**Small toy quadcopter, ready to fly**

**Who and why**
- Beginners aged 14 and up who fly outdoors over grass.
- They crash often, so the aircraft must be light, slow-bladed and cheap to mend. No camera.

**Flight**
- Flying mass 91 g with battery.
- One 3.7 V lithium cell; 6 minutes of lively flight at a mean draw of 14 W.
- Rotor speed at full throttle: 4,600 rpm, to limit noise and blade strikes.
- Lift at least 1.5 times the weight on a full cell.
- Holds its height when the stick is released.
- Works with our 2.4 GHz handset at 60 m.
- The pilot can tell nose from tail by day and at dusk.

**Size**
- The area swept by the rotors fits a 320 mm square, our gift box.
- No more than 110 mm high, standing.
- At least 35 mm of air under the body, for grass.

**Handling and safety**
- A 5 mm probe must not reach any moving part inside the body.
- Battery changed in the field without tools.
- A worn rotor drive is replaced with a screwdriver only.
- Survives a 1 m fall onto grass, landing on one corner.
- Dry weather, light wind.

**Business**
- 100,000 a year.
- Ex-works cost US$12 with battery, without handset and charger.

**Maker**
- A toy moulder with hand assembly.
- Large tools must open straight, without sliding cores.
- Injection pressure stops at 150 MPa.

# The design

**What the air asks for**

The mass target is 91 g, but thin shells have a filling limit, so I size the lift for my own estimate of 103 g. Each rotor then carries 0.25 N in a hover.

Large slow discs save power. With a disc of 134.5 mm (0.0142 m²), the ideal hover power is 0.25^1.5 / √(2 × 1.2 × 0.0142) = 0.7 W a rotor, or 2.8 W in all. I estimate a draw of 2.6 A at 3.7 V, 9.6 W, after losses in blades, gears and motors. Discs of half that diameter double the ideal power. At the same losses they need about 19 W just to hover, which breaks the 14 W limit.

The 320 mm square would take discs of 149 mm with the same 21 mm gap between neighbours. They save a tenth of the power, but each arm grows by about 11 mm. Mass and mould filling are already tight, so I stay at 134.5 mm on axes 110 mm from the middle. The sweep is 155.6 + 134.5 = 290 mm square. Diagonal rotors turn alike and neighbours turn opposite ways, so the torques cancel in a hover.

**Turning a large propeller with a cheap motor**

A brushless motor could drive the propeller directly, but four of them need four three-phase controllers. At US$12 for the aircraft, brushed coreless motors with one transistor each win. A 7 x 20 mm motor gives about 0.75 mN·m near 34,300 rpm. The propeller takes about 3 mN·m in a hover, so direct drive fails by a factor of four.

One spur stage of 11 and 82 teeth gives 7.45:1. Speed falls to 34,300 / 7.45 = 4,600 rpm. Torque rises to 0.75 × 7.45 × 0.9 = 5 mN·m, and to 7 mN·m at the motor's 1.05 mN·m peak. That matches the 5 mN·m that the propeller takes at full throttle. I estimate 43 g of lift a rotor there, still to be tested.

**Where the gears run**

Gears between pod and propeller would be easy to reach, also for fingers. I put them under the pod's deck, behind a vented cover. The motor stands shaft down beside the rotor shaft, 13.95 mm inboard. Four crush ribs grip its can and leave a path for air. The cover's vents are 4.6 mm across. A 4.9 mm hole round the shaft's head would keep out a flat-ended 5 mm probe by only 0.1 mm, and a rounded one would touch the head. So the cover is closed there, and bulges by 1 mm to clear the head by 0.5 mm.

The rotor shaft is 1.96 mm steel in two oiled bronze bushes of 2 mm bore, at the ends of a tube 16.5 mm high. In flight, lift pulls the gear's hub up against the lower bush. At rest, the propeller sits on a loose spacer on the upper bush. The end play is 0.4 mm, and the pinion is 3.4 mm long, so the gear's 1.8 mm face stays fully in mesh at both ends of it.

A cross screw joins propeller and shaft. With that screw and the gear cover out, gear and shaft slide out below as one spare.

**Two shells instead of a frame**

Tube arms on a central body would add four joints to assemble and align. Two ABS shells make fuselage, arms and pods at once, and the arms close into boxes about 18 mm wide and 12 mm high at the waist. Full lift bends an arm by 0.42 N × 70 mm = 29 N·mm at its root screw. Even one shell's half of the box, a channel 6 mm deep, would see only about 2 MPa from that, and ABS yields near 40 MPa. Filling sets the wall, not flight load.

From the sprue on the crown to a front pod's tip is about 129 mm, or 143 times the 0.9 mm wall. I thicken the crown to 1.2 mm to spread the melt. I still expect the upper shell to need the full 150 MPa, and the lower one about 109 MPa. A green spine panel covers the sprue's scar. Both shells draw straight out of two-plate tools.

**Other pieces at 100,000 a year**

This volume pays for a mould for every plastic piece.
- Propellers, legs, gear covers and battery door are polypropylene, which bends before it breaks.
- Main gears and spacers are acetal, which runs dry; pinions are nylon.
- Lenses are polycarbonate.
- The shafts are cold headed, then hardened and ground.

The press fits that carry torque, and the bushes' seats, have closer limits than the rest. The pinion's bore is 0.95 ± 0.03 mm on a 1 mm shaft. The gear's is 2.05 ± 0.035 mm on a knurl of 2.14 ± 0.025 mm, so it always bites by at least 0.03 mm.

**A battery that comes out by hand**

The mean draw is 14 / 3.7 = 3.8 A, so six minutes take 380 mAh. The model has a pouch of just that rating, 20 x 40 x 8 mm. It slides into a bay 8.9 mm high, or 8.4 mm at two guide rails, which leaves its middle 0.9 mm for swelling. The bay's sides are open at the rear, for finger and thumb.

A screwed door would need a tool, so the door snaps on a moulded bar and has a latch with a thumb ledge. The barb stands 1.4 mm past the belly's underside. A hinge 6 mm wide might let the door rock by up to 1 mm, so only 0.4 mm would be sure to hold. I make it 10 mm wide, which cuts the rock to 1 × 6 / 10 = 0.6 mm and leaves 0.8 mm. The thumb ledge sits off to one side, to pass the hinge's lugs as the door opens. A shed cell could hurt someone, so the latch must still be shown to hold in a fall test.

**Standing in grass**

Four legs plug into the arms and splay to feet 78 mm from the middle. They put the arms' underside 64.5 mm up. The door's heel clears the ground by 46.9 mm, and the looped battery leads by about 44 mm. Each leg is a separate snap-in piece, so a broken one costs no shell. Its barb locks inside the arm, though, so a swap means opening the shells.

**Sensing, radio and wires**

One 38 x 40 mm board carries gyro, barometer, radio and four motor stages. Open-cell foam keeps rotor wash and light off the barometer. The aerial is a quarter wave at 2.4 GHz, 31 mm, and lies under the plastic canopy.

The wires of the motors and arm lamps run in slotted ribs in the arms and plug into the board. Full throttle takes 4 × 1.3 = 5.2 A, and a little more with the electronics. At the motors' peak torque it is 4 × 1.8 = 7.2 A, or 7.4 A in all, within the battery plug's 9 A. A blocked motor would draw about 4.2 V / 1.21 Ω = 3.5 A through a 2 A plug, so the board senses the current and stops all motors within 0.1 s.

Front propellers are green and rear ones grey. The arm lamps are green in front and red behind, and the nose has white ones.

**Order of assembly**

Bushes, motors with pinions, lenses, lamp boards, switch, battery socket and bay roof go into the lower shell. The flight board follows and is plugged in. The upper shell, with spine and nose lenses on it, closes with six screws from below. The gear and shaft units then slide up and are turned into mesh in plain sight. Spacers, propellers and gear covers follow, then battery, door and legs.

**Check against the brief**

- Mass 91 g: missed. I estimate 103 g, because the shells can't be thinner than 0.9 mm. The excess outweighs the cell, so I ask the buyer whether 103 g plus guards, a larger cell and thicker flow paths can stand.
- Sweep in 320 mm: met, 290 mm.
- Height 110 mm: met, about 100 mm.
- Air under the body, 35 mm: met, about 44 mm under the leads.
- 3.7 V and 14 W for 6 minutes: to be tested, and likely to fall short. It uses the cell's whole rated charge, with no reserve, and at ten times the one-hour current a pouch gives less than that. A larger cell and bay are needed, and their extra mass comes off what the guards may weigh. With 11.7 g added, the limit worked out below, a hover alone takes about 9.6 × (114.7 / 103)^1.5 = 11.3 W, so the test must be flown with the guards on.
- 4,600 rpm: to be tested.
- Lift 1.5 times the weight: to be tested. The estimate is 4 × 43 / 103 = 1.7 on a full cell, and about 1.4 at 3.7 V, both without guards. A tenth less lift would carry only 0.9 × 4 × 43 / 1.5 = 103 g, with nothing left for guards, so lift must be measured before they are designed and again with them on.
- Height hold and 60 m range: to be tested.
- Nose and tail told apart: colours and lamps differ; legibility at distance to be tested.
- 5 mm probe: met by the drawn sizes, except by a flat end held aslant in the slot under the pinion. Held square, a flat end doesn't enter the gear cover's 4.6 mm vents. A rounded tip enters by 2.5 − √(2.5² − 2.3²) = 1.5 mm, and the gear lies 2.3 mm behind the cover's face. In the 3 mm slot under the pinion it enters by 2.5 − √(2.5² − 1.5²) = 0.5 mm, and the pinion lies 1.4 mm behind. But the edge of a flat end held at 45° enters that slot by nearly 3 / 2 = 1.5 mm, and could just touch the pinion. The slot must be narrowed to 2 mm, which lets in at most 2 / 2 = 1 mm. On moulded covers, which give under a push, vents and slot must still be checked to keep both probes off gear and pinion. The spacer leaves a gap of only about 0.8 mm all round in the 5.4 mm hole on top of the pod.
- Battery without tools: met. A thumb frees the latch, the plug stands 7 mm out of its socket to be gripped, and the cell is drawn out by its sides.
- Drive replaced with a screwdriver: met for gear and shaft, which take one cross screw and three cover screws. A worn motor, with its pinion, takes far longer, as the shells must be opened: 22 screws. The bushes are pressed in, and a screwdriver alone doesn't replace them. I sell them fitted in a spare lower shell with its bay roof, though changing it takes out all 31 screws.
- 1 m fall, and flight in light wind: to be tested.
- Large tools that open straight: met for both shells.
- 100,000 a year: moulds and bought parts suit it. The upper shell needs a trial shot first, as it has no pressure in reserve. Before that, its flow paths to the pods must be thickened until a filling calculation stays below 150 MPa, which adds mass.
- US$12: not costed. Pieces, bought parts and assembly must be priced before release. Brushed motors, straight-opening shell tools and drive pieces shared by all four arms serve it. The 31 screws work against it.
- Protection from cuts: missed. The blades are exposed, which keeps mass down. Each propeller needs a ring round its tips, whose section and fixing have to be worked out; all four may weigh 4 × 43 / 1.5 − 103 = 11.7 g, less what the larger cell and bay and the thicker flow paths add, before lift falls short, and they cost flight time.

**Open points**

- The model that follows doesn't yet have the guard rings, the narrower slots under the pinions, the larger cell and bay or the thicker flow paths. All hold up its release, as do the latch's fall test, the probe check on moulded covers, the costing and the buyer's answer on mass.

design.py (build123d, millimetres) builds the pieces and their assembly, and ends with product, the parts list, where each made piece names the folder of its shop programs. Its other words: bodies: what moves as one, the first standing still; joins: how the copies of a body hold; joints: a tree, each at 0 in the pose drawn; after: joints that move first; holds_by: the pair that keeps a setting, or hand, or load; stops: copies that meet at the end of a range; couples: gears, screws, belts and cables; cables: drawn only; order: each copy with the way it comes from, and how far; show: about six seconds of the product at work; comes_out: pulls right out; limbs: a latch, tab or flap that bends as part of its piece; yearly: how many are made in a year; spec: the ratings, loads, sizes and flows of such a product; turn: leaves its place by turning; drives: what moves each axis; balances: it walks, flies, swims or balances; tolerances: datums, sizes and fits that matter, by piece. Part 1 of 2:

FILE: design.py
"""A geared, brushed toy quadcopter of about 103 g.

The nose points to -y. Pieces of the frame have z = 0 at the seam between the shells.
Along an arm, u runs outward from the middle and v across it.
"""

import functools
import math

from build123d import *


# ---- Layout
ARM = 110  # middle to rotor axis
ARM_ANGLES = (45, 135, 225, 315)  # rear left, rear right, front right, front left
HANDS = (-1, 1, -1, 1)  # 1 turns anticlockwise, seen from above
BLADE_ANGLES = (132.8, 44.5, 123, 52.3)
SEAM = 70.5  # above the floor
WALL = 0.9
DRAFT, BOSS_DRAFT = 1, 0.75
CORNER_R, ROOT_R, POCKET_R = WALL / 2, WALL / 3, 0.25  # inside corners: between walls, at the roots of ribs and bosses, round square bought parts
SKIRT = 0.5  # the skins run this far past the seam before they are trimmed
LIP_H, LIP_INSET, LIP_PLAY, LIP_FRONT = 0.8, 0.4, 0.08, -54  # the stepped lip of the seam, which stops short of the nose's tip

# ---- Fuselage: y, half width, height, depth
HULL = [(-59.2, 0, 0, 0), (-57.4, 8, 4, 3.6), (-52.6, 14.1, 8.1, 6.7), (-45, 20.7, 12.4, 9), (-35, 25.8, 16.3, 10.4),
        (-22, 29, 19.6, 11), (-7, 30.2, 21.3, 11), (8, 29.6, 21.4, 11), (22, 27.4, 19.9, 11), (34, 24.8, 17.3, 11),
        (44, 22.4, 14.3, 10.4), (52, 20.4, 11.3, 9.6), (59, 18.8, 8.4, 8.8)]
FULLNESS = {1: 2.4, -1: 3}  # of the sections above and below the seam; 2 is an ellipse
TAIL_Y, LOBE_X, LOBE_R, HOLLOW_R = 52.6, 15.3, 4.4, 24.9
BELLY = -8
COCKPIT = [(23.6, 6), (23.2, -3), (21.9, -13), (19.7, -23), (16.6, -32), (12.5, -40), (7, -45.6), (0, -47.5)]
GROOVE_DEPTH = 0.9  # measured plumb
GILLS, GILL_L, GILL_W, GILL_H, GILL_ANGLE = [(14.4, 31.7), (16.8, 19.1)], 10.5, 2.8, (0.6, 1.6), 19
EYE = [(18.2, -39.4), (14.3, -45.4), (9.3, -49.8), (8.4, -54), (14.6, -48.6), (19.2, -40)]
EYE_FLANGE, EYE_WALL = 1.2, 1.2
SPINE = [(10.2, -10), (8.5, 15), (7.6, 56)]  # its edge: half width, y
SPINE_FRONT = -13
FIN_Y, FIN_W, FIN_TOP = (15, 39, 47.5), (8.4, 8.6, 3.6), (21.5, 21.9)
GATE_Y, GATE_SINK, GATE_WALL = 2, 0.5, 1.2  # under the spine the crown is a sunk flat, with room for the gate's vestige and a thicker wall to spread the melt
SPINE_WALL, SPINE_GLUE, SPINE_PEGS, SPINE_PEG_D = 1.1, 0.1, (-6, 9), 2

# ---- Arms: waist edge (u, v), ridge (u, v, height), then the edge toward the tail or the nose (u, v)
ARM_ROWS = [(25.3, -25.3, 17.7, -17.7, 9.4), (34.6, -17.7, 31, -8.5, 9.6), (44, -13.3, 44, -2.4, 9.3), (53, -10.9, 53, -0.4, 8.6),
            (62, -9.7, 62, 0.3, 7.8), (71, -9.1, 71, 0.2, 7), (80, -8.8, 80, 0, 6.2), (88, -8.9, 88, 0, 5.6),
            (94.5, -10.2, 94.5, 0, 5.3), (100, -11.5, 100, 0, 5.1)]
ARM_EDGE = [(55, 10.8), (62, 10.2), (71, 9.6), (80, 9), (88, 8.8), (94.5, 10.2), (100, 11.5)]
ARM_ROOT = {1: [(46, 25.5), (48.9, 19.2), (50.2, 13.3)], -1: [(44.2, 28.6), (47, 20.4), (50.2, 13.7)]}
ARM_KEEL, ARM_FLOOR = 7.6, -6  # the underside is flattened
SCOOP = [(45, -2.8, 4, 8.1), (59.5, -0.8, 3.1, 5.2)]  # its floor: u, v from, v to, z
SCOOP_FLARE = (25, 45)  # of its end and of its sides
VENT_U, VENT_V, VENT_PITCH, VENT_L, VENT_W, VENT_ANGLE = 75.8, 4.4, 2.75, 5.2, 1, 53

# ---- Pods
POD_U, POD_A, POD_B = 108.6, 19.3, 14.7
POD_TOP, POD_ROUND, POD_RIM, POD_RECESS = 6, 2.5, 2.9, 0.4
TURRET_R, TURRET_WAIST_R, TURRET_TOP, TURRET_HOLE = 6.3, 9, 12.5, 5.4
CAP_R, CAP_TOP, CAP_SLOT_W, CAP_SLOT_R, CAP_SLOT_Z = 6.45, 18.5, 2.1, 4, 14
TIP_U, TIP_D, TIP_HOLE = 124.5, 3.2, 1.5  # the pierced boss at the pod's tip
COVER_FLOOR, COVER_ROUND, COVER_WALL, COVER_VENT = -11.5, 2, 0.8, 4.6  # the vents are too small for a child's finger
COVER_BULGE = 1  # under the shaft's head, which it clears by 0.5

# ---- Drive
MODULE, PINION_TEETH, GEAR_TEETH, SHIFT, BACKLASH = 0.3, 11, 82, 0.25, 0.1
MOTOR_U = ARM - MODULE * (PINION_TEETH + GEAR_TEETH) / 2
MOTOR_D, MOTOR_L, MOTOR_SHAFT_D, MOTOR_SHAFT_L = 7, 20, 1, 5  # 0720 coreless motor
DECK = ARM_FLOOR + WALL
SOCKET_D, SOCKET_TOP, TUBE_D, TUBE_TOP, GUSSET_R = 7.3, 2, 5.8, 10.5, 9.6
BUSH_D, BUSH_L, FLANGE_D, FLANGE_T, BUSH_BORE = 4, 2.5, 5, 0.5, 2
SHAFT_D, SHAFT_TOP, SHAFT_HEAD, KNURL_D, KNURL_L, END_PLAY = 1.96, 26.5, (3.2, 0.5), 2.14, 3.5, 0.4
CROSS_Z, CROSS_D = 23.6, 1.25  # the shaft's cross hole, for the propeller's screw
GEAR_Z, GEAR_DROP, GEAR_FACE, GEAR_HUB_D, GEAR_HUB_L = ARM_FLOOR - FLANGE_T - END_PLAY, 0.5, 1.8, 4.2, 3.8
PINION_Z, PINION_FACE, PINION_BORE = DECK - MOTOR_SHAFT_L, 3.4, 0.95  # pressed flush with the shaft's end
SPACER_Z, SPACER_D, SPACER_BORE = TUBE_TOP + FLANGE_T, 3.9, 2.1
PRESS, BITE, PLAY = 0.04, 0.09, 0.15  # on the diameter: a plain seat, the crests of a knurl or of crush ribs, a slip fit
PINION_BAND, GEAR_BAND, KNURL_BAND, SEAT_BAND = 0.03, 0.035, 0.025, 0.035  # plus or minus, on the diameter: the two bores, the knurl and the bushes' seats
LEAD_IN = 0.3

# ---- Propellers: x, trailing and leading y, pitch angle, thickness
BLADE_ROWS = [(0, -7.5, 7.5, 0, 1.5), (4, -8.5, 7, 7, 1.4), (8, -10.5, 6.8, 15, 1.25), (13, -13.2, 6.6, 21, 1.05), (19, -16.4, 6.4, 23, 0.95),
              (26, -15.8, 6.2, 23, 0.9), (35, -14, 5.9, 21, 0.85), (46, -12, 5.6, 18, 0.8), (57, -10, 5.3, 15, 0.8), (69, -7.8, 5, 12, 0.8)]
BLADE_PLAN = [(2.5, -6.2), (19.5, -16.1), (67.2, -7.4), (67.2, 4.2)]
BLADE_CORNER_R, BLADE_TIP_R, CAMBER, BLADE_EDGE = 7, 5.5, 0.06, 0.76  # the edges are as thin as the mould fills
BLADE_Z, HUB_D, HUB_TOP, HUB_WELL_D = 27.3, 6.5, 29.5, 3.8
HUB_FOOT, HUB_BORE, HUB_SCREW, HUB_PILOT, HUB_SEAT, HUB_SEAT_D = 19.2, 2, (1.2, 6), 0.95, 2.85, 2.6
BLADE_RIBS = [(20, 2.5, 10), (-38, 2.5, 16)]  # angle, from radius, to radius

# ---- Screws and bosses
SCREW_D, SHORT, LONG, PILOT_D, PILOT_L, CLEAR_D, BOSS_D, WELL_D = 1.4, 5, 10, 1.1, 4.7, 1.7, 3.1, 3.3
ROOT_SCREW_U, END_SCREWS_Y = 40, (-40, 44)
POD_SCREWS = [(TIP_U, 0), (97.3, 7.2), (97.3, -7.2)]

# ---- Legs and lights
LEG_U, FOOT_U, LEG_T, LEG_WEB, LEG_SHOULDER = 47.4, 78, (5.8, 2.4), 0.8, 9.6  # thick at the shoulder, thin at the foot
LEG_PEG, LEG_KEY, LEG_BARB, LEG_PRONG, LEG_SOCKET_TOP = (8.6, 3.6, 9.4), 1.3, 0.8, (1.1, 2.6), 1.3  # the prong's thickness, and the height of its root
LENS_U, LENS_L, LENS_W, LENS_WALL, LENS_PROUD, LENS_PINS = 70, 19, 5, 1.1, 1, (-9.4, 9.4)
LIGHT_Z, LIGHT_L, LIGHT_W, LIGHT_T = -0.4, 32.4, 6, 0.6
LIGHT_SCREW_U, LIGHT_PEG_U, LIGHT_PEG_D, LIGHT_PADS = 83.5, 55.6, 1.5, [(58.4, 1.5), (58.4, -1.5)]
NOSE_Y, NOSE_L, NOSE_LAMP_X, NOSE_SCREW_X, NOSE_PEG_X, NOSE_PAD_Y = -47, 30, 12.7, 4.5, -6, 1.5  # a lamp under each nose window

# ---- Wiring
WIRE_D, SUPPLY_D = 0.6, 1.5
CLIP_U, CLIP_V, CLIP_SLOT, CLIP_Z = (65, 81), 5.3, 1.1, -2.6  # a pair of wires is pressed into each slot
GUIDE_R, GUIDE_TOP = 4.5, 7.5  # the fork that leads a pair up the motor's side

# ---- Battery bay, door and switch
CELL = (20, 40, 8)
BAY_W, BAY_FRONT, BAY_REAR, BAY_FLOOR, BAY_LEAN = 21, -20.5, 21, -17.1, 4
GRIP_Y, GRIP_TOP, SILL_W = 8.5, -10, 14  # behind GRIP_Y the bay's sides are open, for finger and thumb
ROOF_T, ROOF_TAB, ROOF_TAB_X, ROOF_TAB_Y = 1.1, (3.2, 8), 11, 11
RAIL_X, RAIL_W, RAIL_H = 8, 1, 0.5  # two rails guide the cell by its edges, and leave its middle room to swell
STUD_D = 7.5  # a hollow stud under the bay brings the sprue down level with the hinge's lugs
HINGE_Z, HINGE_R, HINGE_BAR, KNUCKLE_W, LUG_W = -19.8, 1.2, 2, 10, 1.2  # the knuckle is wide, so that the door hardly rocks
JAW_BORE, JAW_NECK, JAW_CREST, JAW_TIP, JAW_BARB_W = 2.2, 1.6, -0.8, -1.5, 2.4
DOOR_T, DOOR_GAP, HEEL = 1.5, 0.15, 3.6
LATCH_ROOT, LATCH_Z, LATCH_H, LATCH_W, LATCH_STEM = 4.5, 9, 2.6, 4, 2.6
LATCH_BARB, BARB_W, LATCH_PUSH, LATCH_SLOT = 1.4, 2.5, 7.3, 1  # the barb catches deeper than the door can rock on its hinge
LEDGE = (8, 9, 1.5)  # it lies behind the hinge: a push down frees the barb, and then swings the door open
LEDGE_ASIDE = 2.5  # from the stem's middle, so that the ledge passes the hinge's lug when the door is open
SWITCH_Y, SWITCH, KNOB, SWITCH_TRAVEL = -29, (8.6, 3.7, 3.6), (1.5, 1.5, 3), 2  # SS12D00 slide switch
INLET_AT, INLET, INLET_GRIP, COLLAR_END = (16, 34), (4.2, 6.6, 8), 7, -12  # BT2.0 battery socket, and how far its plug stands out of it

# ---- Flight board
BOARD, BOARD_Z, BOARD_HOLES = (38, 40, 0.8), -2.6, (16.2, 17.2)
MOTOR_PORT, LIGHT_PORT, SWITCH_PORT, NOSE_PORT = (15.7, 9.9), (16.3, 3), (4.4, -17.3), (11, -17.3)
PH = dict(size=(5.9, 4.5, 6), pitch=2, mated=8)  # JST PH
PICO = dict(size=(4.25, 3.2, 4.2), pitch=1.25, mated=5.7)  # Molex PicoBlade
PICO_3 = (PICO["size"][0] + PICO["pitch"], *PICO["size"][1:])  # the same with three poles, for the switch: its plug enters no lamp's socket
SUPPLY_PADS, AERIAL_PAD, BARO_AT = [(6.1, 17.2), (1.5, 17.2)], (-4, -17.6), (-9.5, 1.5)
BARO_FOAM, BARO_RELIEF, PAD_ROUND = (9.2, 4, 4), (3.2, 0.8), 0.5  # the relief clears the sensor, 2.5 x 2 x 0.95, but for a touch on its lid


# ======== Helpers

def lean(height, angle=DRAFT):
    return abs(height) * math.tan(math.radians(angle))


def polar(r, angle):
    return r * math.cos(math.radians(angle)), r * math.sin(math.radians(angle))


def post(at, z0, z1, d, draft=DRAFT):
    """A round post or hole, d across at z0, that narrows toward z1."""
    base = Plane((*at, z0), z_dir=(0, 0, z1 - z0))
    if not draft:
        return Solid.make_cylinder(d / 2, abs(z1 - z0), base)
    return Solid.make_cone(d / 2, d / 2 - lean(z1 - z0, draft), abs(z1 - z0), base)


def bar(at, z0, z1, length, width, draft=DRAFT):
    """A rectangular rib or pocket that narrows from z0 toward z1."""
    def outline(z, less):
        a, b = length / 2 - less, width / 2 - less
        return Wire.make_polygon([(at[0] + i * a, at[1] + j * b, z) for i, j in ((-1, -1), (1, -1), (1, 1), (-1, 1))])
    return Solid.make_loft([outline(z0, 0), outline(z1, lean(z1 - z0, draft))], ruled=True)


def oblong(at, z0, z1, length, width, draft=DRAFT, angle=0):
    """The same with round ends."""
    def outline(z, r):
        a = (length - width) / 2
        return Wire([Edge.make_line((-a, -r, z), (a, -r, z)), Edge.make_three_point_arc((a, -r, z), (a + r, 0, z), (a, r, z)),
                     Edge.make_line((a, r, z), (-a, r, z)), Edge.make_three_point_arc((-a, r, z), (-a - r, 0, z), (-a, -r, z))])
    solid = Solid.make_loft([outline(z0, width / 2), outline(z1, width / 2 - lean(z1 - z0, draft))], ruled=True)
    return Pos(*at) * Rot(0, 0, angle) * solid


def funnel(at, z, d, way=1, size=LEAD_IN):
    """The lead-in of a hole of d whose mouth, at z, looks up (1) or down (-1)."""
    return Solid.make_cone(d / 2 - 0.1, d / 2 + size + 0.1, size + 0.2, Plane((*at, z - way * (size + 0.1)), z_dir=(0, 0, way)))


def flare(at, z, length, width):
    """The same for a rectangular pocket that looks up."""
    return bar(at, z - LEAD_IN - 0.1, z + 0.1, length - 0.2, width - 0.2, -45)


def layer(z0, z1):
    return Solid.make_box(400, 400, abs(z1 - z0), Plane((-200, -200, min(z0, z1))))


def corners(shape, way=1, least=45):
    """The sharp edges of a shape, inside (1) or outside (-1), across which its skin turns by more than least."""
    sides, found = {}, ShapeList()
    for face in shape.faces():
        for edge in face.edges():
            sides.setdefault(edge, []).append(face)
    for edge, faces in sides.items():
        a, b = (face.normal_at(edge @ 0.5) for face in (faces[0], faces[-1]))
        if way * a.cross(edge % 0.5).dot(b) > 0 and a.get_angle(b) > least:
            found.append(edge)
    return found


def upright(edge):
    return abs((edge % 0.5).Z) > 0.95


def eased(shape, r):
    """A rib or pocket with its upright edges rounded."""
    return shape.fillet(r, shape.edges().filter_by(upright))


def on_arms(*shapes):
    return [Rot(0, 0, a) * shape for a in ARM_ANGLES for shape in shapes]


def both_sides(shape):
    return [shape, shape.mirror(Plane.YZ)]


def quarters(shape):
    return [*both_sides(shape), *both_sides(shape.mirror(Plane.XZ))]


def fair(rows, start=None):
    """The cubic spline through rows of numbers, as a function of the row's number; start sets some columns' first slopes."""
    last, columns = len(rows) - 1, []
    for k, p in enumerate(zip(*rows)):
        m = [0.0] * len(p)
        for _ in range(40):
            m[0] = (start or {}).get(k, (3 * (p[1] - p[0]) - m[1]) / 2)
            for i in range(1, last):
                m[i] = (3 * (p[i + 1] - p[i - 1]) - m[i - 1] - m[i + 1]) / 4
            m[last] = (3 * (p[last] - p[last - 1]) - m[last - 1]) / 2
        columns.append((p, m))

    def at(s):
        i = min(max(int(s), 0), last - 1)
        t = s - i
        return [(1 + 2 * t) * (1 - t) ** 2 * p[i] + t * (1 - t) ** 2 * m[i] + t * t * (3 - 2 * t) * p[i + 1] + t * t * (t - 1) * m[i + 1] for p, m in columns]
    return at


def solve(rising, low, high):
    """Where a rising function passes 0."""
    for _ in range(30):
        middle = (low + high) / 2
        low, high = (middle, high) if rising(middle) < 0 else (low, middle)
    return middle


def normal(surface, s, t, step=0.001):
    return (surface(s + step, t) - surface(s - step, t)).cross(surface(s, t + step) - surface(s, t - step)).normalized()


def spline(points):
    return Edge.make_spline(points, parameters=list(range(len(points))))


# ======== Skins. Each takes an inset: 0 is the outside, WALL the room inside. side: 1 above the seam, -1 below

def dome_surface(side):
    row, n = fair(HULL, {0: 0}), FULLNESS[side]

    def surface(s, t):
        y, half, high, deep = row(s)
        high = high if side > 0 else deep
        c, z = math.cos(t), math.sin(t)
        r = (abs(c) ** n + abs(z) ** n) ** (-1 / n)
        return Vector((half - lean(high * r * z, 2)) * r * c, y, high * r * z - SKIRT)
    return surface


CANOPY = dome_surface(1)


def on_canopy(x, y):
    s = solve(lambda s: CANOPY(s, 0).Y - y, 0.1, len(HULL) - 1)
    return CANOPY(s, solve(lambda t: x - CANOPY(s, t).X, 0, math.pi))


CROWN = on_canopy(0, GATE_Y).Z - GATE_SINK


@functools.cache
def dome(inset, side=1):
    """Canopy or belly, lofted from the nose to past the tail."""
    surface = dome_surface(side)
    stations = [0.4, 0.6, 0.8, 1, 1.33, 1.67, *(k / 2 for k in range(4, 2 * len(HULL) - 1))]
    sections = []
    for s in stations:
        points = [surface(s, t) - normal(surface, s, t) * inset for t in (k * math.pi / 16 for k in range(17))]
        points[0].Z = points[-1].Z = -SKIRT
        if s in (stations[0], stations[-1]):
            points = [Vector(p.X, points[8].Y, p.Z) for p in points]
        sections.append(Wire([spline(points), Edge.make_line(points[-1], points[0])]))
    solid = Solid.make_loft(sections)
    return solid if side > 0 else solid.mirror(Plane.XY)


def tail_trim(inset, side=1):
    """All that lies ahead of the tail's two lobes."""
    def outline(z):
        less = inset + lean(z, 2) * (1 if z * side > 0 else -1)
        hollow, lobe = Vector(0, TAIL_Y + HOLLOW_R, z), Vector(LOBE_X, TAIL_Y, z)
        meet = lobe + (hollow - lobe).normalized() * (LOBE_R - less)
        crown, leave = (lobe + Vector(polar(LOBE_R - less, a)) for a in (80, 25))
        wide = leave + Vector(polar(60, -65))
        left = lambda p: Vector(-p.X, p.Y, z)
        ahead = [leave, wide, Vector(wide.X, -70, z), Vector(-wide.X, -70, z), left(wide), left(leave)]
        return Wire([Edge.make_three_point_arc(left(meet), (0, TAIL_Y - less, z), meet), Edge.make_three_point_arc(meet, crown, leave),
                     *(Edge.make_line(a, b) for a, b in zip(ahead, ahead[1:])), Edge.make_three_point_arc(left(leave), left(crown), left(meet))])
    return Solid.make_loft([outline(-2 * side), outline(26 * side)], ruled=True)


@functools.cache
def hull(inset, side):
    with BuildPart() as part:
        add(dome(inset, side))
        add(tail_trim(inset, side), mode=Mode.INTERSECT)
        add(layer(0, CROWN - inset * GATE_WALL / WALL if side > 0 else BELLY + inset), mode=Mode.INTERSECT)
        if inset == WALL:  # the corner inside the tail's wall
            fillet([e for e in corners(part.part, -1) if e.center().Y > TAIL_Y - 2 * WALL and abs(e.center().Z) > WALL], CORNER_R)
    return part.part


@functools.cache
def arm(inset, side, end):
    """One quarter of the X at +x: two flanks that meet in a ridge. end: 1 at the tail, -1 at the nose."""
    rows = [(*r, *e) for r, e in zip(ARM_ROWS, ARM_ROOT[end] + ARM_EDGE)]
    turned = [[c for u, v in (r[0:2], r[2:4], r[5:7]) for c in ((u - v) / math.sqrt(2), (u + v) / math.sqrt(2))] + [r[4]] for r in rows]
    row = fair(turned, {0: 0, 2: 0, 6: 0})
    shoulder = 0.7 if side > 0 else 0.85

    def flank(first):
        def surface(s, t):
            r = row(s)
            rim, ridge, high = Vector(r[first], r[first + 1]), Vector(r[2], r[3]), (r[6] if side > 0 else ARM_KEEL) + SKIRT
            b1, b2, b3 = 3 * t * (1 - t) ** 2, 3 * t * t * (1 - t), t ** 3
            reach = 0.15 * b1 + 1.5 * b2 + (ridge - rim).length * b3
            return rim + (ridge - rim).normalized() * reach + Vector(0, 0, high * (0.55 * b1 + shoulder * b2 + b3) - SKIRT)
        return surface

    def curve(surface, s, way):
        square = (surface(s, 1) - surface(s, 0)).cross(Vector(0, 0, 1)).normalized()
        points = []
        for t in (k / 8 for k in range(8)):
            out = normal(surface, s, t) * way
            out -= square * out.dot(square)
            points.append(surface(s, t) - out * (inset / out.dot(out)))
        points[0].Z = -SKIRT
        return spline(points + [surface(s, 1) - Vector(0, 0, 1.03 * inset)])

    sections = [(curve(flank(0), s, 1), curve(flank(4), s, -1)) for s in (k / 3 for k in range(3 * len(rows) - 2))]
    skin = Shell.make_loft([Wire([a, b.reversed()]) for a, b in sections])
    root, tip = sections[0], sections[-1]
    foot = Vector((root[0] @ 1).X, (root[0] @ 1).Y, -SKIRT)
    ends = [Face(Wire([c, Edge.make_line(c @ 1, foot), Edge.make_line(foot, c @ 0)])) for c in root]
    ends.append(Face(Wire([*tip, Edge.make_line(tip[0] @ 0, tip[1] @ 0)])))
    rim = [e for f in [*skin.faces(), *ends] for e in f.edges() if max((e @ t).Z for t in (0, 0.5, 1)) < 0.001 - SKIRT]
    solid = Solid(Shell([*skin.faces(), *ends, Face(Wire(rim))])) & layer(0, 30 if side > 0 else -ARM_FLOOR - inset)
    solid = solid if end > 0 else solid.mirror(Plane.XZ)
    return solid if side > 0 else solid.mirror(Plane.XY)


def oval(z0, z1, inset, draft=2):
    """The pod's ellipse, inset at z0 and narrowing toward z1."""
    rings = [Wire([Edge.make_ellipse(POD_A - less, POD_B - less, Plane((POD_U, 0, z)))]) for z, less in ((z0, inset), (z1, inset + lean(z1 - z0, draft)))]
    return Solid.make_loft(rings, ruled=True)


def turret(inset):
    """The waisted tower round the rotor's shaft, with the motor cap."""
    apart, r_shaft, r_motor = ARM - MOTOR_U, TURRET_R + TURRET_WAIST_R, CAP_R - 0.5 + TURRET_WAIST_R
    along = (apart ** 2 + r_motor ** 2 - r_shaft ** 2) / (2 * apart)
    across = math.sqrt(r_motor ** 2 - along ** 2)

    def waisted(z, less):
        shaft, motor = Vector(ARM, 0, z), Vector(MOTOR_U, 0, z)
        a, w, b = ([], [], [])
        for way in (1, -1):
            centre = Vector(MOTOR_U + along, way * across, z)
            for points, toward in ((a, motor - centre), (w, Vector(0, -way)), (b, shaft - centre)):
                points.append(centre + toward.normalized() * (TURRET_WAIST_R + less))
        return Wire([Edge.make_three_point_arc(a[0], w[0], b[0]), Edge.make_three_point_arc(b[0], shaft + Vector(TURRET_R - less, 0), b[1]),
                     Edge.make_three_point_arc(b[1], w[1], a[1]), Edge.make_line(a[1], a[0])])

    with BuildPart() as part:
        add(Solid.make_loft([waisted(3, inset), waisted(TURRET_TOP - inset, inset + lean(TURRET_TOP - inset - 3))], ruled=True))
        fillet(part.edges().group_by(Axis.Z)[-1].filter_by(GeomType.LINE, reverse=True), CORNER_R if inset else 0.8)
        add(motor_cap(inset))
    return part.part


def motor_cap(inset):
    with BuildPart() as part:
        add(post((MOTOR_U, 0), 2.5, CAP_TOP - inset, 2 * (CAP_R - inset)))
        fillet(part.edges().sort_by(Axis.Z)[-1], 1.2 - inset)
    return part.part


def pod_top(inset):
    """The pod's lid."""
    with BuildPart() as part:
        add(oval(0, POD_TOP - inset - POD_RECESS * bool(inset), inset))
        fillet(part.edges().sort_by(Axis.Z)[-1], POD_ROUND - inset)
    return part.part


def pod_bottom(inset):
    """The pod's ring and deck. Its outer edge stays square, as the gear cover sits on it."""
    with BuildPart() as part:
        add(oval(0, ARM_FLOOR + inset, inset))
        if inset == WALL:
            fillet(part.edges().sort_by(Axis.Z)[0], CORNER_R)
    return part.part


def scoop(grown):
    """The hollow that is sunk into the root of the arm at 45 degrees."""
    def outline(rise):
        end, out = (grown / math.cos(math.radians(a)) + rise * math.tan(math.radians(a)) for a in SCOOP_FLARE)
        (u0, a0, b0, z0), (u1, a1, b1, z1) = SCOOP
        return Wire.make_polygon([(u0 - end, a0 - out, z0 + rise), (u1 + end, a1 - out, z1 + rise), (u1 + end, b1 + out, z1 + rise), (u0 - end, b0 + out, z0 + rise)])
    return Rot(0, 0, ARM_ANGLES[0]) * Solid.make_loft([outline(-grown), outline(5)], ruled=True)


def door_seat(z):
    """The y at which the bay ends."""
    return BAY_REAR + (z - BELLY) * math.tan(math.radians(BAY_LEAN))


def bay(inset):
    """The battery box; its rear end is open, and leans so that the mould's halves shut on each other there."""
    def outline(z):
        half, front = BAY_W / 2 + WALL - inset + lean(z - BAY_FLOOR), BAY_FRONT - WALL + inset - lean(z - BAY_FLOOR)
        return Wire.make_polygon([(-half, front, z), (half, front, z), (half, door_seat(z), z), (-half, door_seat(z), z)])
    with BuildPart() as part:
        add(Solid.make_loft([outline(BAY_FLOOR - WALL + inset), outline(BELLY + 2)], ruled=True))
        fillet([e for e in part.edges() if e.center().Y < GRIP_Y and e.center().Z < BELLY], CORNER_R + WALL - inset)
    return part.part


@functools.cache
def body(inset, side):
    """Fuselage, arms and pods as one solid."""
    with BuildPart() as part:
        add(hull(inset, side))
        for end in (1, -1):
            add(both_sides(arm(inset, side, end)))
        add(on_arms(pod_top(inset) if side > 0 else pod_bottom(inset)))
        if side > 0:
            if not inset:  # the tower's root has a small radius on the arm, the rim and the sunk lid
                add(on_arms(motor_cap(0)))
                fillet([e for e in corners(part.part, least=60) if e.center().length > MOTOR_U - 2 * CAP_R and e.center().Z > POD_TOP - 1.5], CORNER_R)
                add(on_arms(oval(POD_TOP + 1, POD_TOP - POD_RECESS, POD_RIM - 0.3, 15)), mode=Mode.SUBTRACT)
            add(on_arms(turret(inset)))
            if not inset:
                fillet([e for e in corners(part.part).filter_by(GeomType.CIRCLE) if abs(e.center().Z - POD_TOP + POD_RECESS) < 0.01], CORNER_R)
            add(quarters(scoop(inset)), mode=Mode.SUBTRACT)
        else:
            add(bay(inset))
    return part.part


def seam_step(inset, high):
    """The slice over the seam from which the lower shell's lip and the upper shell's rebate are taken."""
    with BuildPart() as part:
        add(hull(inset, 1))
        for end in (1, -1):
            add(both_sides(arm(inset, 1, end)))
        add(on_arms(oval(0, 2 * high, inset)))
        add(layer(-1, high), mode=Mode.INTERSECT)
        add(bar((0, LIP_FRONT - 10 - inset), -2, 2, 30, 20, 0), mode=Mode.SUBTRACT)
    return part.part


# ======== Shells and trim

def cockpit_groove(wall=0):
    """The V that outlines the cockpit; with a wall, the bead that backs it inside."""
    line = fair([*COCKPIT, *((-x, y) for x, y in COCKPIT[-2::-1])])
    last, sections = 2 * len(COCKPIT) - 2, []
    for s in (k / 2 for k in range(2 * last + 1)):
        along = (Vector(line(s + 0.01)) - Vector(line(s - 0.01))).normalized()
        out = Vector(-along.Y, along.X)
        foot = on_canopy(*tuple(Vector(line(s)) - out * 0.3)[:2]) - Vector(0, 0, GROOVE_DEPTH * (0.3 if s in (0, last) else 1) + wall) - out * 0.6 * wall
        sections.append(Wire.make_polygon([foot, foot + out * 3 + Vector(0, 0, 0.3), foot - out * 1.2 + Vector(0, 0, 3.2)]))
    return Solid.make_loft(sections)


def gill(at):
    """A low blade that grows out of the canopy toward its outer end."""
    inner, outer, abreast = (on_canopy(*tuple(Vector(at) + Vector(polar(r, a)))[:2]) for r, a in ((-GILL_L / 2, GILL_ANGLE), (GILL_L / 2, GILL_ANGLE), (2, GILL_ANGLE + 90)))
    inner, outer = inner + Vector(0, 0, GILL_H[0]), outer + Vector(0, 0, GILL_H[1])
    top = Plane((inner + outer) / 2, x_dir=outer - inner, z_dir=(outer - inner).cross(abreast - on_canopy(*at)))
    with BuildPart() as part:
        for plane, grown in ((top, 0), (Plane(top.origin - Vector(0, 0, 3), top.x_dir, top.z_dir), 3)):
            with BuildSketch(plane):
                RectangleRounded((outer - inner).length + grown, GILL_W + grown, 1 + grown / 2)
        loft(ruled=True)
    return part.part


def eye(grown):
    """A prism on the crescent of the nose window at +x."""
    with BuildPart() as part:
        with BuildSketch(Plane.XY.offset(1)):
            with BuildLine():
                ThreePointArc(*EYE[:3])
                Line(EYE[2], EYE[3])
                ThreePointArc(*EYE[3:])
                Line(EYE[5], EYE[0])
            make_face()
            if grown:
                offset(amount=grown, kind=Kind.INTERSECTION)
        extrude(amount=15)
    return part.part


def cap_slots():
    reach = 5
    return [Pos(MOTOR_U, 0) * Rot(0, 0, a) * oblong((CAP_SLOT_R + reach / 2, 0), CAP_TOP + 1, CAP_SLOT_Z, reach, CAP_SLOT_W + 0.3, 3) for a in range(30, 360, 60)]


def arm_vents():
    return [oblong((VENT_U + k * VENT_PITCH, way * VENT_V), 2, 9, VENT_L, VENT_W, 0, way * VENT_ANGLE) for k in range(4) for way in (1, -1)]


def steady_rib(angle):
    # inside the cap, it centres the motor's tail
    sections = [Wire.make_polygon([(r, -t, z), (CAP_R - 0.75, -t, z), (CAP_R - 0.75, t, z), (r, t, z)])
                for r, t, z in ((MOTOR_D / 2, 0.55, CAP_TOP - 0.7), (MOTOR_D / 2 + 0.06, 0.48, TURRET_TOP + 1.1), (MOTOR_D / 2 + 0.6, 0.47, TURRET_TOP + 0.3))]
    return Pos(MOTOR_U, 0) * Rot(0, 0, angle) * Solid.make_loft(sections, ruled=True)


def keeper(at, over, width, way):
    # a rib of T section that hangs from the canopy and keeps a bought part in its pocket
    return [bar(at, over + 0.2, 25, width, WALL, -BOSS_DRAFT), bar((at[0], at[1] + 1.3 * way), over + 0.2, 25, WALL, 2.6, -BOSS_DRAFT)]


def lens_backers():
    # posts that back each light board over the two pins of its lens
    return [post((LENS_U + u, 0), LIGHT_Z + LIGHT_T + 0.1, 9, 1.8, -BOSS_DRAFT) for u in LENS_PINS]


SHELL_SCREWS = [*(polar(ROOT_SCREW_U, a) for a in ARM_ANGLES), *((0, y) for y in END_SCREWS_Y)]


@functools.cache
def make_upper_shell():
    with BuildPart() as inside:
        # screw bosses and the sockets of the spine's pegs
        add([post(at, 0, 25, BOSS_D, -BOSS_DRAFT) for at in SHELL_SCREWS])
        add([post((0, y), 17, 25, SPINE_PEG_D + 2 * WALL, -BOSS_DRAFT) for y in SPINE_PEGS])
        add(keeper((0, SWITCH_Y - 1.3), BELLY + WALL + SWITCH[2], 4.4, -1))
        add(keeper((INLET_AT[0], INLET_AT[1] + 2.75), COLLAR_END + WALL + INLET[2], 3.6, 1))
        add(dome(WALL / 2) + layer(-10, 0), mode=Mode.INTERSECT)
        add([post(at, 0, 8.2, BOSS_D, -BOSS_DRAFT) for at in SHELL_SCREWS[:4]])
    with BuildPart() as pod_inside:
        # bosses that reach down to the deck, and the finger that keeps the motor down
        add([post(at, DECK, POD_TOP - WALL, BOSS_D - 0.1, -BOSS_DRAFT) for at in POD_SCREWS])
        add(bar((TIP_U + 2, 0), LIP_H + 0.4, 4.6, 1.8, WALL, -BOSS_DRAFT))
        add(post((MOTOR_U, 0), DECK + MOTOR_L + 0.3, CAP_TOP - WALL / 2, 1.6, -2))
        add([steady_rib(a) for a in (0, 120, 240)])
        add(post((TIP_U, 0), POD_TOP - WALL - 0.1, POD_TOP + 0.4, TIP_D, 3))
    (u0, a0, b0, z0), (u1, a1, b1, z1) = SCOOP
    with BuildPart() as scoop_rib:
        loft([Face(Wire.make_polygon([(u, v - 0.9, z - 0.3), (u, v + 0.9, z - 0.3), (u, v + 0.4, z + 0.5), (u, v - 0.4, z + 0.5)]))
              for u, v, z in ((u0 - 0.4, (a0 + b0) / 2, z0), (u1 + 0.5, (a1 + b1) / 2, z1))], ruled=True)
    with BuildPart() as room:
        add(body(WALL, 1))
        add(cockpit_groove(WALL), mode=Mode.SUBTRACT)
        add(on_arms(*lens_backers()), mode=Mode.SUBTRACT)
    with BuildPart() as part:
        add(body(0, 1))
        add(cockpit_groove(), mode=Mode.SUBTRACT)
        add([g for at in GILLS for g in both_sides(gill(at))])
        add(seam_step(LIP_INSET, LIP_H + 0.1).cut(*on_arms(*lens_backers())), mode=Mode.SUBTRACT)
        add(room.part, mode=Mode.SUBTRACT)
        creases = set(corners(part.part))
        add(inside.solids())
        fillet([e for e in corners(part.part) if e not in creases], ROOT_R)
        add([*on_arms(*pod_inside.solids()), *quarters(Rot(0, 0, ARM_ANGLES[0]) * scoop_rib.part)])
        add(on_arms(*arm_vents(), *cap_slots(), post((ARM, 0), TURRET_TOP - 2, TURRET_TOP + 1, TURRET_HOLE, 0)), mode=Mode.SUBTRACT)
        add(both_sides(eye(0)), mode=Mode.SUBTRACT)
        add([post((0, y), 16, 25, SPINE_PEG_D, 0) for y in SPINE_PEGS], mode=Mode.SUBTRACT)
        add([post(at, 0, PILOT_L, PILOT_D, 0) for at in SHELL_SCREWS], mode=Mode.SUBTRACT)
        add(on_arms(*(post(at, DECK, DECK + PILOT_L, PILOT_D, 0) for at in POD_SCREWS), post((TIP_U, 0), POD_TOP + 1, DECK + PILOT_L, TIP_HOLE, BOSS_DRAFT)), mode=Mode.SUBTRACT)
    return part.part


def fin(inset):
    """The wedge that rises out of the spine and ends in a knob."""
    (front, knee, rear), (w_front, w_base, w_top), (z_front, z_top) = FIN_Y, FIN_W, FIN_TOP
    sections = []
    for y, base, top, high, low in ((front, w_front + 3, w_front - 1.6, z_front, 17), (knee, w_base + 2.4, w_top, z_top, 14),
                                    (knee + 1 + inset / 2, w_base + 2.4, w_top + 0.5, z_top + 0.4, 13.5), (knee + 4 - inset / 3, w_base + 1.2, w_top + 1, z_top + 0.1, 12),
                                    (rear - 1.5 - inset * 0.8, w_base - 1.2, w_top + 0.7, z_top - 1.2 + inset / 2, 11), (rear - inset, w_base - 3, w_top - 0.2, z_top - 4, 11),
                                    (rear + 0.6 - inset, w_base - 4, w_top - 0.4, 13.4, 11)):
        a, b, z = base / 2 - 1.1 * inset, top / 2 - 0.7 * inset, high - inset
        section = Face(Wire.make_polygon([(-a, y, low), (a, y, low), (b, y, z), (-b, y, z)]))
        sections.append(section.fillet_2d(1.1 - 0.8 * inset, section.vertices().sort_by(Axis.Z)[-2:]).outer_wire())
    return Solid.make_loft(sections, ruled=True)


@functools.cache
def make_spine():
    with BuildPart() as panel:
        with BuildSketch(Plane.XY.offset(5)):
            with BuildLine():
                ThreePointArc(*SPINE)
                ThreePointArc(*((-x, y) for x, y in SPINE))
                Line(SPINE[2], (-SPINE[2][0], SPINE[2][1]))
                ThreePointArc(SPINE[0], (0, SPINE_FRONT), (-SPINE[0][0], SPINE[0][1]))
            make_face()
        extrude(amount=20)
        add(tail_trim(0), mode=Mode.INTERSECT)
        add(dome(-SPINE_GLUE - SPINE_WALL), mode=Mode.INTERSECT)
    with BuildPart() as part:
        add([panel.part, fin(0)])
        add(dome(-SPINE_GLUE), mode=Mode.SUBTRACT)
        add(fin(SPINE_WALL), mode=Mode.SUBTRACT)
        for y in SPINE_PEGS:
            add(post((0, y), 17.5, 21.3, SPINE_PEG_D - SPINE_GLUE, 0))
            chamfer(part.edges().filter_by(GeomType.CIRCLE).filter_by_position(Axis.Z, 17.4, 17.6).sort_by_distance((0, y, 17.5))[0], 0.3)
    return part.part


@functools.cache
def make_nose_lens_left():
    """A crescent that fills the window, on a flange behind the wall."""
    with BuildPart() as flange:
        add(eye(EYE_FLANGE))
        add(layer(2.5, 20), mode=Mode.INTERSECT)
        add(dome(WALL + 0.04), mode=Mode.INTERSECT)
    with BuildPart() as part:
        add(eye(-0.08))
        add(dome(0), mode=Mode.INTERSECT)
        add(layer(2.5, 20), mode=Mode.INTERSECT)
        add(flange.part)
        add(dome(WALL + EYE_WALL), mode=Mode.SUBTRACT)
    return part.part


def make_nose_lens_right():
    with BuildPart() as part:
        add(mirror(make_nose_lens_left(), Plane.YZ, mode=Mode.PRIVATE))
    return part.part


# ======== Propellers

BLADE = fair(BLADE_ROWS, {1: 0, 2: 0, 4: 0})
BLADE_STATIONS = [way * BLADE(k / 2)[0] for way, numbers in ((-1, range(2 * len(BLADE_ROWS) - 2, 0, -1)), (1, range(2 * len(BLADE_ROWS) - 1))) for k in numbers]


def blade_section(x):
    """Its two edges' y, the mean line's height as a function of y, and its thickness."""
    _, y0, y1, angle, thick = BLADE(solve(lambda s: BLADE(s)[0] - abs(x), 0, len(BLADE_ROWS) - 1))
    slope, bow = math.tan(math.radians(angle)), 4 * CAMBER * min(abs(x) / BLADE_PLAN[1][0], 1) ** 2 / (y1 - y0)
    if x < 0:
        y0, y1, slope = -y1, -y0, -slope
    return y0, y1, lambda y: BLADE_Z + slope * y - bow * y * (y - y0 - y1), thick


def parabola(x, y0, y1, z0, z_mid, z1):
    return Edge.make_bezier((x, y0, z0), (x, (y0 + y1) / 2, 2 * z_mid - (z0 + z1) / 2), (x, y1, z1))


def blades():
    sections = []
    for x in BLADE_STATIONS:
        y0, y1, mean, thick = blade_section(x)
        top, under = (parabola(x, y0, y1, mean(y0) + way * BLADE_EDGE, mean((y0 + y1) / 2) + way * thick, mean(y1) + way * BLADE_EDGE) for way in (0.5, -0.5))
        sections.append(Wire([top, Edge.make_line(top @ 1, under @ 1), under.reversed(), Edge.make_line(under @ 0, top @ 0)]))
    return Solid.make_loft(sections)


def blade_rib(angle, r0, r1):
    """A low ridge on the blade's root."""
    sections = []
    for k in range(5):
        x, y = polar(r0 + (r1 - r0) * k / 4, angle)
        _, _, mean, thick = blade_section(x)
        foot, across, high = Vector(x, y, mean(y)), Vector(polar(1, angle + 90)), Vector(0, 0, thick / 2 + 0.55 - 0.1 * k)
        sections.append(Wire.make_polygon([foot - across * 0.8, foot + across * 0.8, foot + across * 0.2 + high, foot - across * 0.2 + high]))
    return Solid.make_loft(sections)


def cross_bore(d, y0, y1):
    """A round along y, at the height of the propeller's screw."""
    return Solid.make_cylinder(d / 2, abs(y1 - y0), Plane((0, min(y0, y1), CROSS_Z), z_dir=(0, 1, 0)))


@functools.cache
def make_propeller_ccw():
    with BuildPart() as part:
        with BuildSketch(Plane.XY.offset(15)) as plan:
            Polygon(*BLADE_PLAN, *((-x, -y) for x, y in BLADE_PLAN), align=None)
            fillet([v for v in plan.vertices() if abs(v.X) > 60], BLADE_TIP_R)
            fillet([v for v in plan.vertices() if abs(v.Y) > 15], BLADE_CORNER_R)
        extrude(amount=20)
        add(blades(), mode=Mode.INTERSECT)
        add([blade_rib(a + turn, r0, r1) for a, r0, r1 in BLADE_RIBS for turn in (0, 180)])
        with BuildSketch(Plane.XZ):
            Polygon((0, HUB_FOOT), (HUB_D / 2 - lean(BLADE_Z - HUB_FOOT, BOSS_DRAFT), HUB_FOOT), (HUB_D / 2, BLADE_Z), (HUB_D / 2 - 0.1, HUB_TOP - 0.4),
                    (HUB_D / 2 - 0.5, HUB_TOP), (0, HUB_TOP), align=None)
        revolve(axis=Axis.Z)
        add(post((0, 0), SHAFT_TOP, HUB_TOP, HUB_WELL_D, -1), mode=Mode.SUBTRACT)
        # the shaft's bore, and the pilot and seat of the screw that goes through hub and shaft
        add([post((0, 0), HUB_FOOT, SHAFT_TOP, HUB_BORE, 0), funnel((0, 0), HUB_FOOT, HUB_BORE, -1, 0.5),
             cross_bore(HUB_PILOT, -HUB_D, HUB_D), cross_bore(HUB_SEAT_D, HUB_SEAT, HUB_D)], mode=Mode.SUBTRACT)
    return part.part


@functools.cache
def make_propeller_cw():
    with BuildPart() as part:
        add(mirror(make_propeller_ccw(), Plane.XZ, mode=Mode.PRIVATE))
    return part.part


# ======== Lower shell and what hangs on it

BOARD_SCREWS = [(i * BOARD_HOLES[0], j * BOARD_HOLES[1]) for i in (1, -1) for j in (1, -1)]
BAY_UNDER, CELL_END, STUD_END = BAY_FLOOR - WALL, BAY_FRONT + 0.3 + CELL[1], HINGE_Z - HINGE_R
HINGE_Y, JAW_R = door_seat(HINGE_Z) - HINGE_R, BAY_FLOOR - HINGE_Z  # the door's jaws turn within JAW_R
DOOR_IN, DOOR_HALF, DOOR_LOW = HINGE_R + DOOR_GAP, BAY_W / 2 + WALL, BAY_UNDER - HINGE_Z + 0.1
DOOR_OUT = DOOR_IN + DOOR_T
LATCH_IN = DOOR_OUT + 0.2  # the latch stands clear of the door's plate
LATCH_OUT, LATCH_X = LATCH_IN + LATCH_W, LATCH_STEM / 2 - DOOR_HALF
DOOR_PLACE = Pos(0, HINGE_Y, HINGE_Z) * Rot(-BAY_LEAN, 0, 0)
BELLY_OVER_HINGE = BELLY - HINGE_Z + lean(LATCH_OUT, BAY_LEAN)  # at the latch, measured up the door


def deck_windows():
    """The four gaps between the spokes that carry the shaft tube."""
    with BuildPart() as part:
        with BuildSketch(Plane.XY.offset(ARM_FLOOR - 1)):
            with Locations((ARM, 0)):
                Circle(12)
                Circle(4.2, mode=Mode.SUBTRACT)
                Rectangle(30, 3, mode=Mode.SUBTRACT)
                Rectangle(3, 30, mode=Mode.SUBTRACT)
            with Locations((MOTOR_U, 0)):
                Circle(MOTOR_D / 2 + 2.2, mode=Mode.SUBTRACT)
        extrude(amount=WALL + 2)
    return part.solids()


def gusset(angle):
    """It braces the shaft tube on a spoke. Its toe is blunt, so that the root's radius runs round it."""
    toe, root, top = GUSSET_R, DECK - 0.3, SOCKET_TOP - 0.5
    with BuildPart() as part:
        with BuildSketch(Plane.XZ):
            Polygon((2.4, root), (toe, root), (toe - 0.05, DECK + 2 * ROOT_R), (3.6, top), (2.4, top), align=None)
        extrude(amount=1, both=True)
        add(bar((0, 0), root, SOCKET_TOP, 3 * toe, 1, BOSS_DRAFT), mode=Mode.INTERSECT)
    return Pos(ARM, 0) * Rot(0, 0, angle) * part.part


def wells():
    """The hollows, open below, in which the shell screws' heads lie."""
    return [post(at, -WALL, BELLY - 1, WELL_D, -BOSS_DRAFT) for at in SHELL_SCREWS]


def leg_peg(at, z0, z1, play):
    """The peg, or with play its socket. Two cut corners at the inner end let the leg in one way only."""
    def outline(z):
        more = play / 2 + (LEG_SOCKET_TOP - z) * math.tan(math.radians(DRAFT))
        a, b = LEG_PEG[0] / 2 + more, LEG_PEG[1] / 2 + more
        return Wire.make_polygon([(at + x, y, z) for x, y in ((a, -b), (a, b), (LEG_KEY - a, b), (-a, b - LEG_KEY), (-a, LEG_KEY - b), (LEG_KEY - a, -b))])
    with BuildPart() as part:
        add(Solid.make_loft([outline(z0), outline(z1)], ruled=True))
        fillet(part.edges().filter_by(upright).sort_by(Axis.X)[-2:], CORNER_R + play / 2)
    return part.part


def leg_socket(root):
    """The wall round the peg."""
    with BuildPart() as part:
        add(bar((LEG_U, 0), LEG_SOCKET_TOP, root, LEG_PEG[0] + PLAY + 2 * WALL, LEG_PEG[1] + PLAY + 2 * WALL, -DRAFT))
        chamfer(part.edges().filter_by(upright).sort_by(Axis.X)[:2], LEG_KEY + 0.5)
    return part.part


def arm_ribs(end):
    """A rib that ties the leg's socket to both walls, and two clips. Their slots hold the wires below the seam."""
    tie, top, root = LEG_U + (LEG_PEG[0] + PLAY + WALL) / 2 + 0.2, -0.3, ARM_FLOOR - 1
    with BuildPart() as part:
        add(bar((tie, 0), top, root, WALL, 30, -BOSS_DRAFT))
        add([bar((u, end * (CLIP_V - CLIP_SLOT / 2 - WALL + 4)), top, root, WALL, 8, -BOSS_DRAFT) for u in CLIP_U])
        add([bar((LENS_U, way * CLIP_V), CLIP_Z - 1, 0, 50, CLIP_SLOT, -BOSS_DRAFT) for way in (1, -1)], mode=Mode.SUBTRACT)
        add(Rot(0, 0, -end * ARM_ANGLES[0]) * arm(WALL / 2, -1, end), mode=Mode.INTERSECT)
    return [rib for solid in part.solids() for rib in both_sides(Rot(0, 0, end * ARM_ANGLES[0]) * solid)]


def crush_rib(angle):
    """Four of these grip the motor, and leave a gap for air round it."""
    crest, foot = (MOTOR_D - BITE) / 2, SOCKET_D / 2 + 0.4
    sections = [Wire.make_polygon([(r, -t, z), (foot, -t - foot + r, z), (foot, t + foot - r, z), (r, t, z)])
                for r, t, z in ((crest, 0.35, DECK - 0.2), (crest, 0.15, SOCKET_TOP - 1), (foot - 0.15, 0.15, SOCKET_TOP - 0.1))]
    return Pos(MOTOR_U, 0) * Rot(0, 0, angle) * Solid.make_loft(sections, ruled=True)


def stud(inset):
    with BuildPart() as part:
        add(post((0, 0), STUD_END + inset, BAY_FLOOR - 0.2 + inset, STUD_D - 2 * inset, -3))
        fillet(part.edges().sort_by(Axis.Z)[0], CORNER_R)
    return part.part


def finger_notches():
    return both_sides(bar((SILL_W / 2 + 10, GRIP_Y + 10), BAY_UNDER - 1, GRIP_TOP, 20, 20, BAY_LEAN))


def hinge_notch(past=0):
    """The gap in the sill, between the lugs, in which the door's knuckle turns."""
    top = BAY_FLOOR + 1
    with BuildPart() as part:
        with BuildSketch(Plane.YZ):
            Polygon((HINGE_Y - JAW_R, HINGE_Z), (door_seat(HINGE_Z) + past, HINGE_Z), (door_seat(top) + past, top), (HINGE_Y - JAW_R - lean(top - HINGE_Z, BAY_LEAN), top), align=None)
        extrude(amount=KNUCKLE_W / 2 + 0.2, both=True)
    return part.part


def bay_hinge():
    """Two ribs under the bay's sill, which end in the lugs of a moulded hinge bar."""
    root = BAY_UNDER + 0.3
    with BuildPart() as part:
        with BuildSketch(Plane.YZ.offset(KNUCKLE_W / 2 + 0.2)):
            with BuildLine():
                Polyline((door_seat(HINGE_Z), HINGE_Z), (door_seat(root), root), (-3.6, root), (0, STUD_END + 0.5), (HINGE_Y, STUD_END))
                RadiusArc((HINGE_Y, STUD_END), (door_seat(HINGE_Z), HINGE_Z), -HINGE_R)
            make_face()
        extrude(amount=LUG_W, dir=(1, 0, 0))
        mirror(about=Plane.YZ)
        with BuildSketch(Plane.YZ):
            with Locations((HINGE_Y, HINGE_Z)):
                Circle(HINGE_BAR / 2)
        extrude(amount=KNUCKLE_W / 2 + 0.5, both=True)
    return part.part

def latch_slot():
    """The hole in the belly behind whose edge the door's barb catches."""
    catch, long = (DOOR_PLACE * Pos(0, LATCH_OUT + DOOR_GAP, BELLY_OVER_HINGE + WALL)).position.Y, LATCH_W + 0.2
    return bar((LATCH_X, catch - long / 2), BELLY - 1, BELLY + WALL + 1, LATCH_STEM + 1.2, long, 0)


def board_posts(screw, peg, root):
    """The boss and the stepped peg on which a lamp board lies."""
    return [post(screw, LIGHT_Z, root, BOSS_D, -BOSS_DRAFT), post(peg, LIGHT_Z, root, 2.3, -BOSS_DRAFT), post(peg, LIGHT_Z, LIGHT_Z + 1.6, LIGHT_PEG_D - 0.1, 3)]


def board_pilot(at):
    return post(at, LIGHT_Z + 1, LIGHT_Z + LIGHT_T - SHORT - 0.5, PILOT_D, 0)


@functools.cache
def make_lower_shell():
    root, belly_root, well_top, well_d = ARM_FLOOR + WALL / 2, BELLY + WALL / 2, 1.2, WELL_D + 2 * WALL + 0.1
    switch, inlet = ([size + PLAY for size in unit[:2]] for unit in (SWITCH, INLET))
    switch_top, inlet_top, inlet_floor = BELLY + WALL + SWITCH[2] - 0.6, BELLY + WALL + 1.5, COLLAR_END + WALL
    with BuildPart() as lip:  # centres the gear cover
        add(oval(root, ARM_FLOOR - 0.7, COVER_WALL + 0.45, 1))
        add(oval(ARM_FLOOR - 1, root + 1, COVER_WALL + WALL + 0.45, 1), mode=Mode.SUBTRACT)
        add([bar((102, 0), -8, 0, 20, 40, 0), bar((124, 0), -8, 0, 12, 40, 0)], mode=Mode.SUBTRACT)
    with BuildPart() as seam_lip:
        add(seam_step(LIP_INSET + LIP_PLAY, LIP_H))
        extrude(body(WALL, -1).faces().sort_by(Axis.Z)[-1], amount=2 * LIP_H, both=True, mode=Mode.SUBTRACT)
    with BuildPart() as in_arm:
        add([leg_socket(root), post((ROOT_SCREW_U, 0), well_top, root, well_d, -BOSS_DRAFT)])
        fillet(corners(in_arm.part).filter_by(upright), CORNER_R)
        add(post((ARM, 0), TUBE_TOP, root, TUBE_D, -DRAFT))
        add(post((MOTOR_U, 0), SOCKET_TOP, root, SOCKET_D + 2 * WALL + 0.35, -2))
        add(bar(((ARM + MOTOR_U) / 2 + 0.7, 0), root, SOCKET_TOP - 0.5, 8, 1, BOSS_DRAFT))
        add([gusset(a) for a in (0, 90, -90)])
        add(board_posts((LIGHT_SCREW_U, 0), (LIGHT_PEG_U, 0), root))
    with BuildPart() as in_nose:
        add(board_posts((NOSE_SCREW_X, NOSE_Y), (NOSE_PEG_X, NOSE_Y), BELLY))
        add(hull(WALL / 2, -1) + layer(0, 5), mode=Mode.INTERSECT)
    nose_peg, nose_boss = in_nose.solids().sort_by(Axis.X)
    with BuildPart() as part:
        add(body(0, -1))
        add(body(WALL, -1), mode=Mode.SUBTRACT)
        add([*finger_notches(), hinge_notch(1)], mode=Mode.SUBTRACT)
        fillet([e for e in corners(part.part, least=80) if abs(e.center().Z - BELLY) < 0.01 and e.center().Y < GRIP_Y], CORNER_R)
        fillet([e for e in corners(part.part, least=35) if BELLY + WALL < e.center().Z < -WALL and abs(e.center().X) < ROOT_SCREW_U], CORNER_R)  # under the arms' roots
        creases = set(corners(part.part))
        add([*on_arms(*in_arm.solids()), *arm_ribs(1), *arm_ribs(-1), nose_boss, bay_hinge(),
             *(post((0, y), well_top, belly_root, well_d, -BOSS_DRAFT) for y in END_SCREWS_Y),
             *(post(at, BOARD_Z, belly_root, BOSS_D, -BOSS_DRAFT) for at in BOARD_SCREWS),
             eased(bar((0, SWITCH_Y), switch_top, belly_root, *(size + 2 * WALL for size in switch), -DRAFT), WALL),
             bar(INLET_AT, inlet_top, belly_root, *(size + 2 * WALL + 0.2 for size in inlet), -DRAFT),
             bar(INLET_AT, COLLAR_END, belly_root + 0.2, *(size + 2 * WALL + 0.2 for size in inlet), -DRAFT)])
        roots = ShapeList(e for e in corners(part.part) if e not in creases)
        fillet(roots.filter_by(lambda e: BELLY - 0.1 < e.center().Z < LIGHT_Z - 0.5 or abs(e.center().Z - BAY_UNDER) < 0.01), ROOT_R)
        add([seam_lip.part, stud(0), nose_peg, *on_arms(*lip.solids(), *(bar((MOTOR_U - GUIDE_R, way * (CLIP_SLOT + 1.1) / 2), root, GUIDE_TOP, 1.3, 1.2, 0.5) for way in (1, -1)))])
        seat = BUSH_D - PRESS
        with BuildPart(mode=Mode.PRIVATE) as arm_holes:
            add([post((ARM, 0), TUBE_TOP - BUSH_L, TUBE_TOP + 1, seat, 0), post((ARM, 0), TUBE_TOP - BUSH_L, ARM_FLOOR + BUSH_L, seat - 0.1, BOSS_DRAFT),
                 post((ARM, 0), ARM_FLOOR + BUSH_L, ARM_FLOOR - 1, seat, 0), funnel((ARM, 0), TUBE_TOP, seat), funnel((ARM, 0), ARM_FLOOR, seat, -1)])
            add([post((MOTOR_U, 0), DECK, GUIDE_TOP + 1, SOCKET_D, -1.5), post((MOTOR_U, 0), DECK, ARM_FLOOR - 1, 4.8, 0)])
            add([post(at, DECK + 1, ARM_FLOOR - 0.2, CLEAR_D, 0) for at in POD_SCREWS])
            add([*deck_windows(), leg_peg(LEG_U, ARM_FLOOR - 1, LEG_SOCKET_TOP, PLAY), oblong((LENS_U, 0), DECK + 1, ARM_FLOOR - 1, LENS_L + 0.2, LENS_W + 0.2, 0)])
            add(board_pilot((LIGHT_SCREW_U, 0)))
        add(on_arms(*arm_holes.solids()), mode=Mode.SUBTRACT)
        add(on_arms(*(crush_rib(a) for a in range(45, 360, 90))))
        add([*wells(), stud(WALL + 0.3), *(post(at, 0, 2, BOSS_D + 0.3, -2) for at in SHELL_SCREWS), *(post(at, 0, -WALL, CLEAR_D, 0) for at in SHELL_SCREWS),
             *(post(at, BOARD_Z + 1, BOARD_Z + BOARD[2] - SHORT - 0.5, PILOT_D, 0) for at in BOARD_SCREWS), board_pilot((NOSE_SCREW_X, NOSE_Y)),
             eased(bar((0, SWITCH_Y), BELLY + WALL, 0, *switch, 0), POCKET_R), flare((0, SWITCH_Y), switch_top, *switch),
             bar((0, SWITCH_Y), BELLY + WALL, BELLY - 1, KNOB[0] + SWITCH_TRAVEL + 0.6, KNOB[1] + 0.6, 0),
             eased(bar(INLET_AT, inlet_floor, 0, *inlet, -BOSS_DRAFT), POCKET_R), flare(INLET_AT, inlet_top, *(size + 0.15 for size in inlet)),
             eased(bar(INLET_AT, inlet_floor, COLLAR_END - 1, INLET[0] - 0.3, INLET[1] - 0.9, 0), POCKET_R),
             *(oblong((0, -y), BAY_FLOOR + 1, BAY_UNDER - 1, 15, 2.6, 0) for y in (6.5, 11.5, 16.5)), latch_slot()], mode=Mode.SUBTRACT)
    return part.part


ROOF = (BAY_W + 0.1, BAY_REAR - BAY_FRONT - 0.1)
ROOF_Y, ROOF_TOP = (BAY_FRONT + BAY_REAR) / 2 - 0.05, BELLY + WALL


@functools.cache
def make_bay_roof():
    """It fills the belly's opening, between the cell and the flight board; its four tabs are cemented to the belly's inside."""
    with BuildPart() as part:
        add(eased(bar((0, ROOF_Y), ROOF_TOP, ROOF_TOP - ROOF_T, *ROOF, 2), CORNER_R))
        add([bar((i * ROOF_TAB_X, j * ROOF_TAB_Y), ROOF_TOP, ROOF_TOP + ROOF_T, *ROOF_TAB, 2) for i in (1, -1) for j in (1, -1)])
        chamfer(part.edges().group_by(Axis.Z)[0], 0.2)
        with BuildSketch(Plane.YZ.offset(RAIL_X - RAIL_W / 2)) as rail:
            with Locations((ROOF_Y, ROOF_TOP - ROOF_T)):
                Trapezoid(ROOF[1] - 2, RAIL_H, 10, rotation=180, align=(Align.CENTER, Align.MIN))
            fillet(rail.vertices().group_by(Axis.Y)[0], 5)
        mirror(extrude(amount=RAIL_W), Plane.YZ)
    return part.part
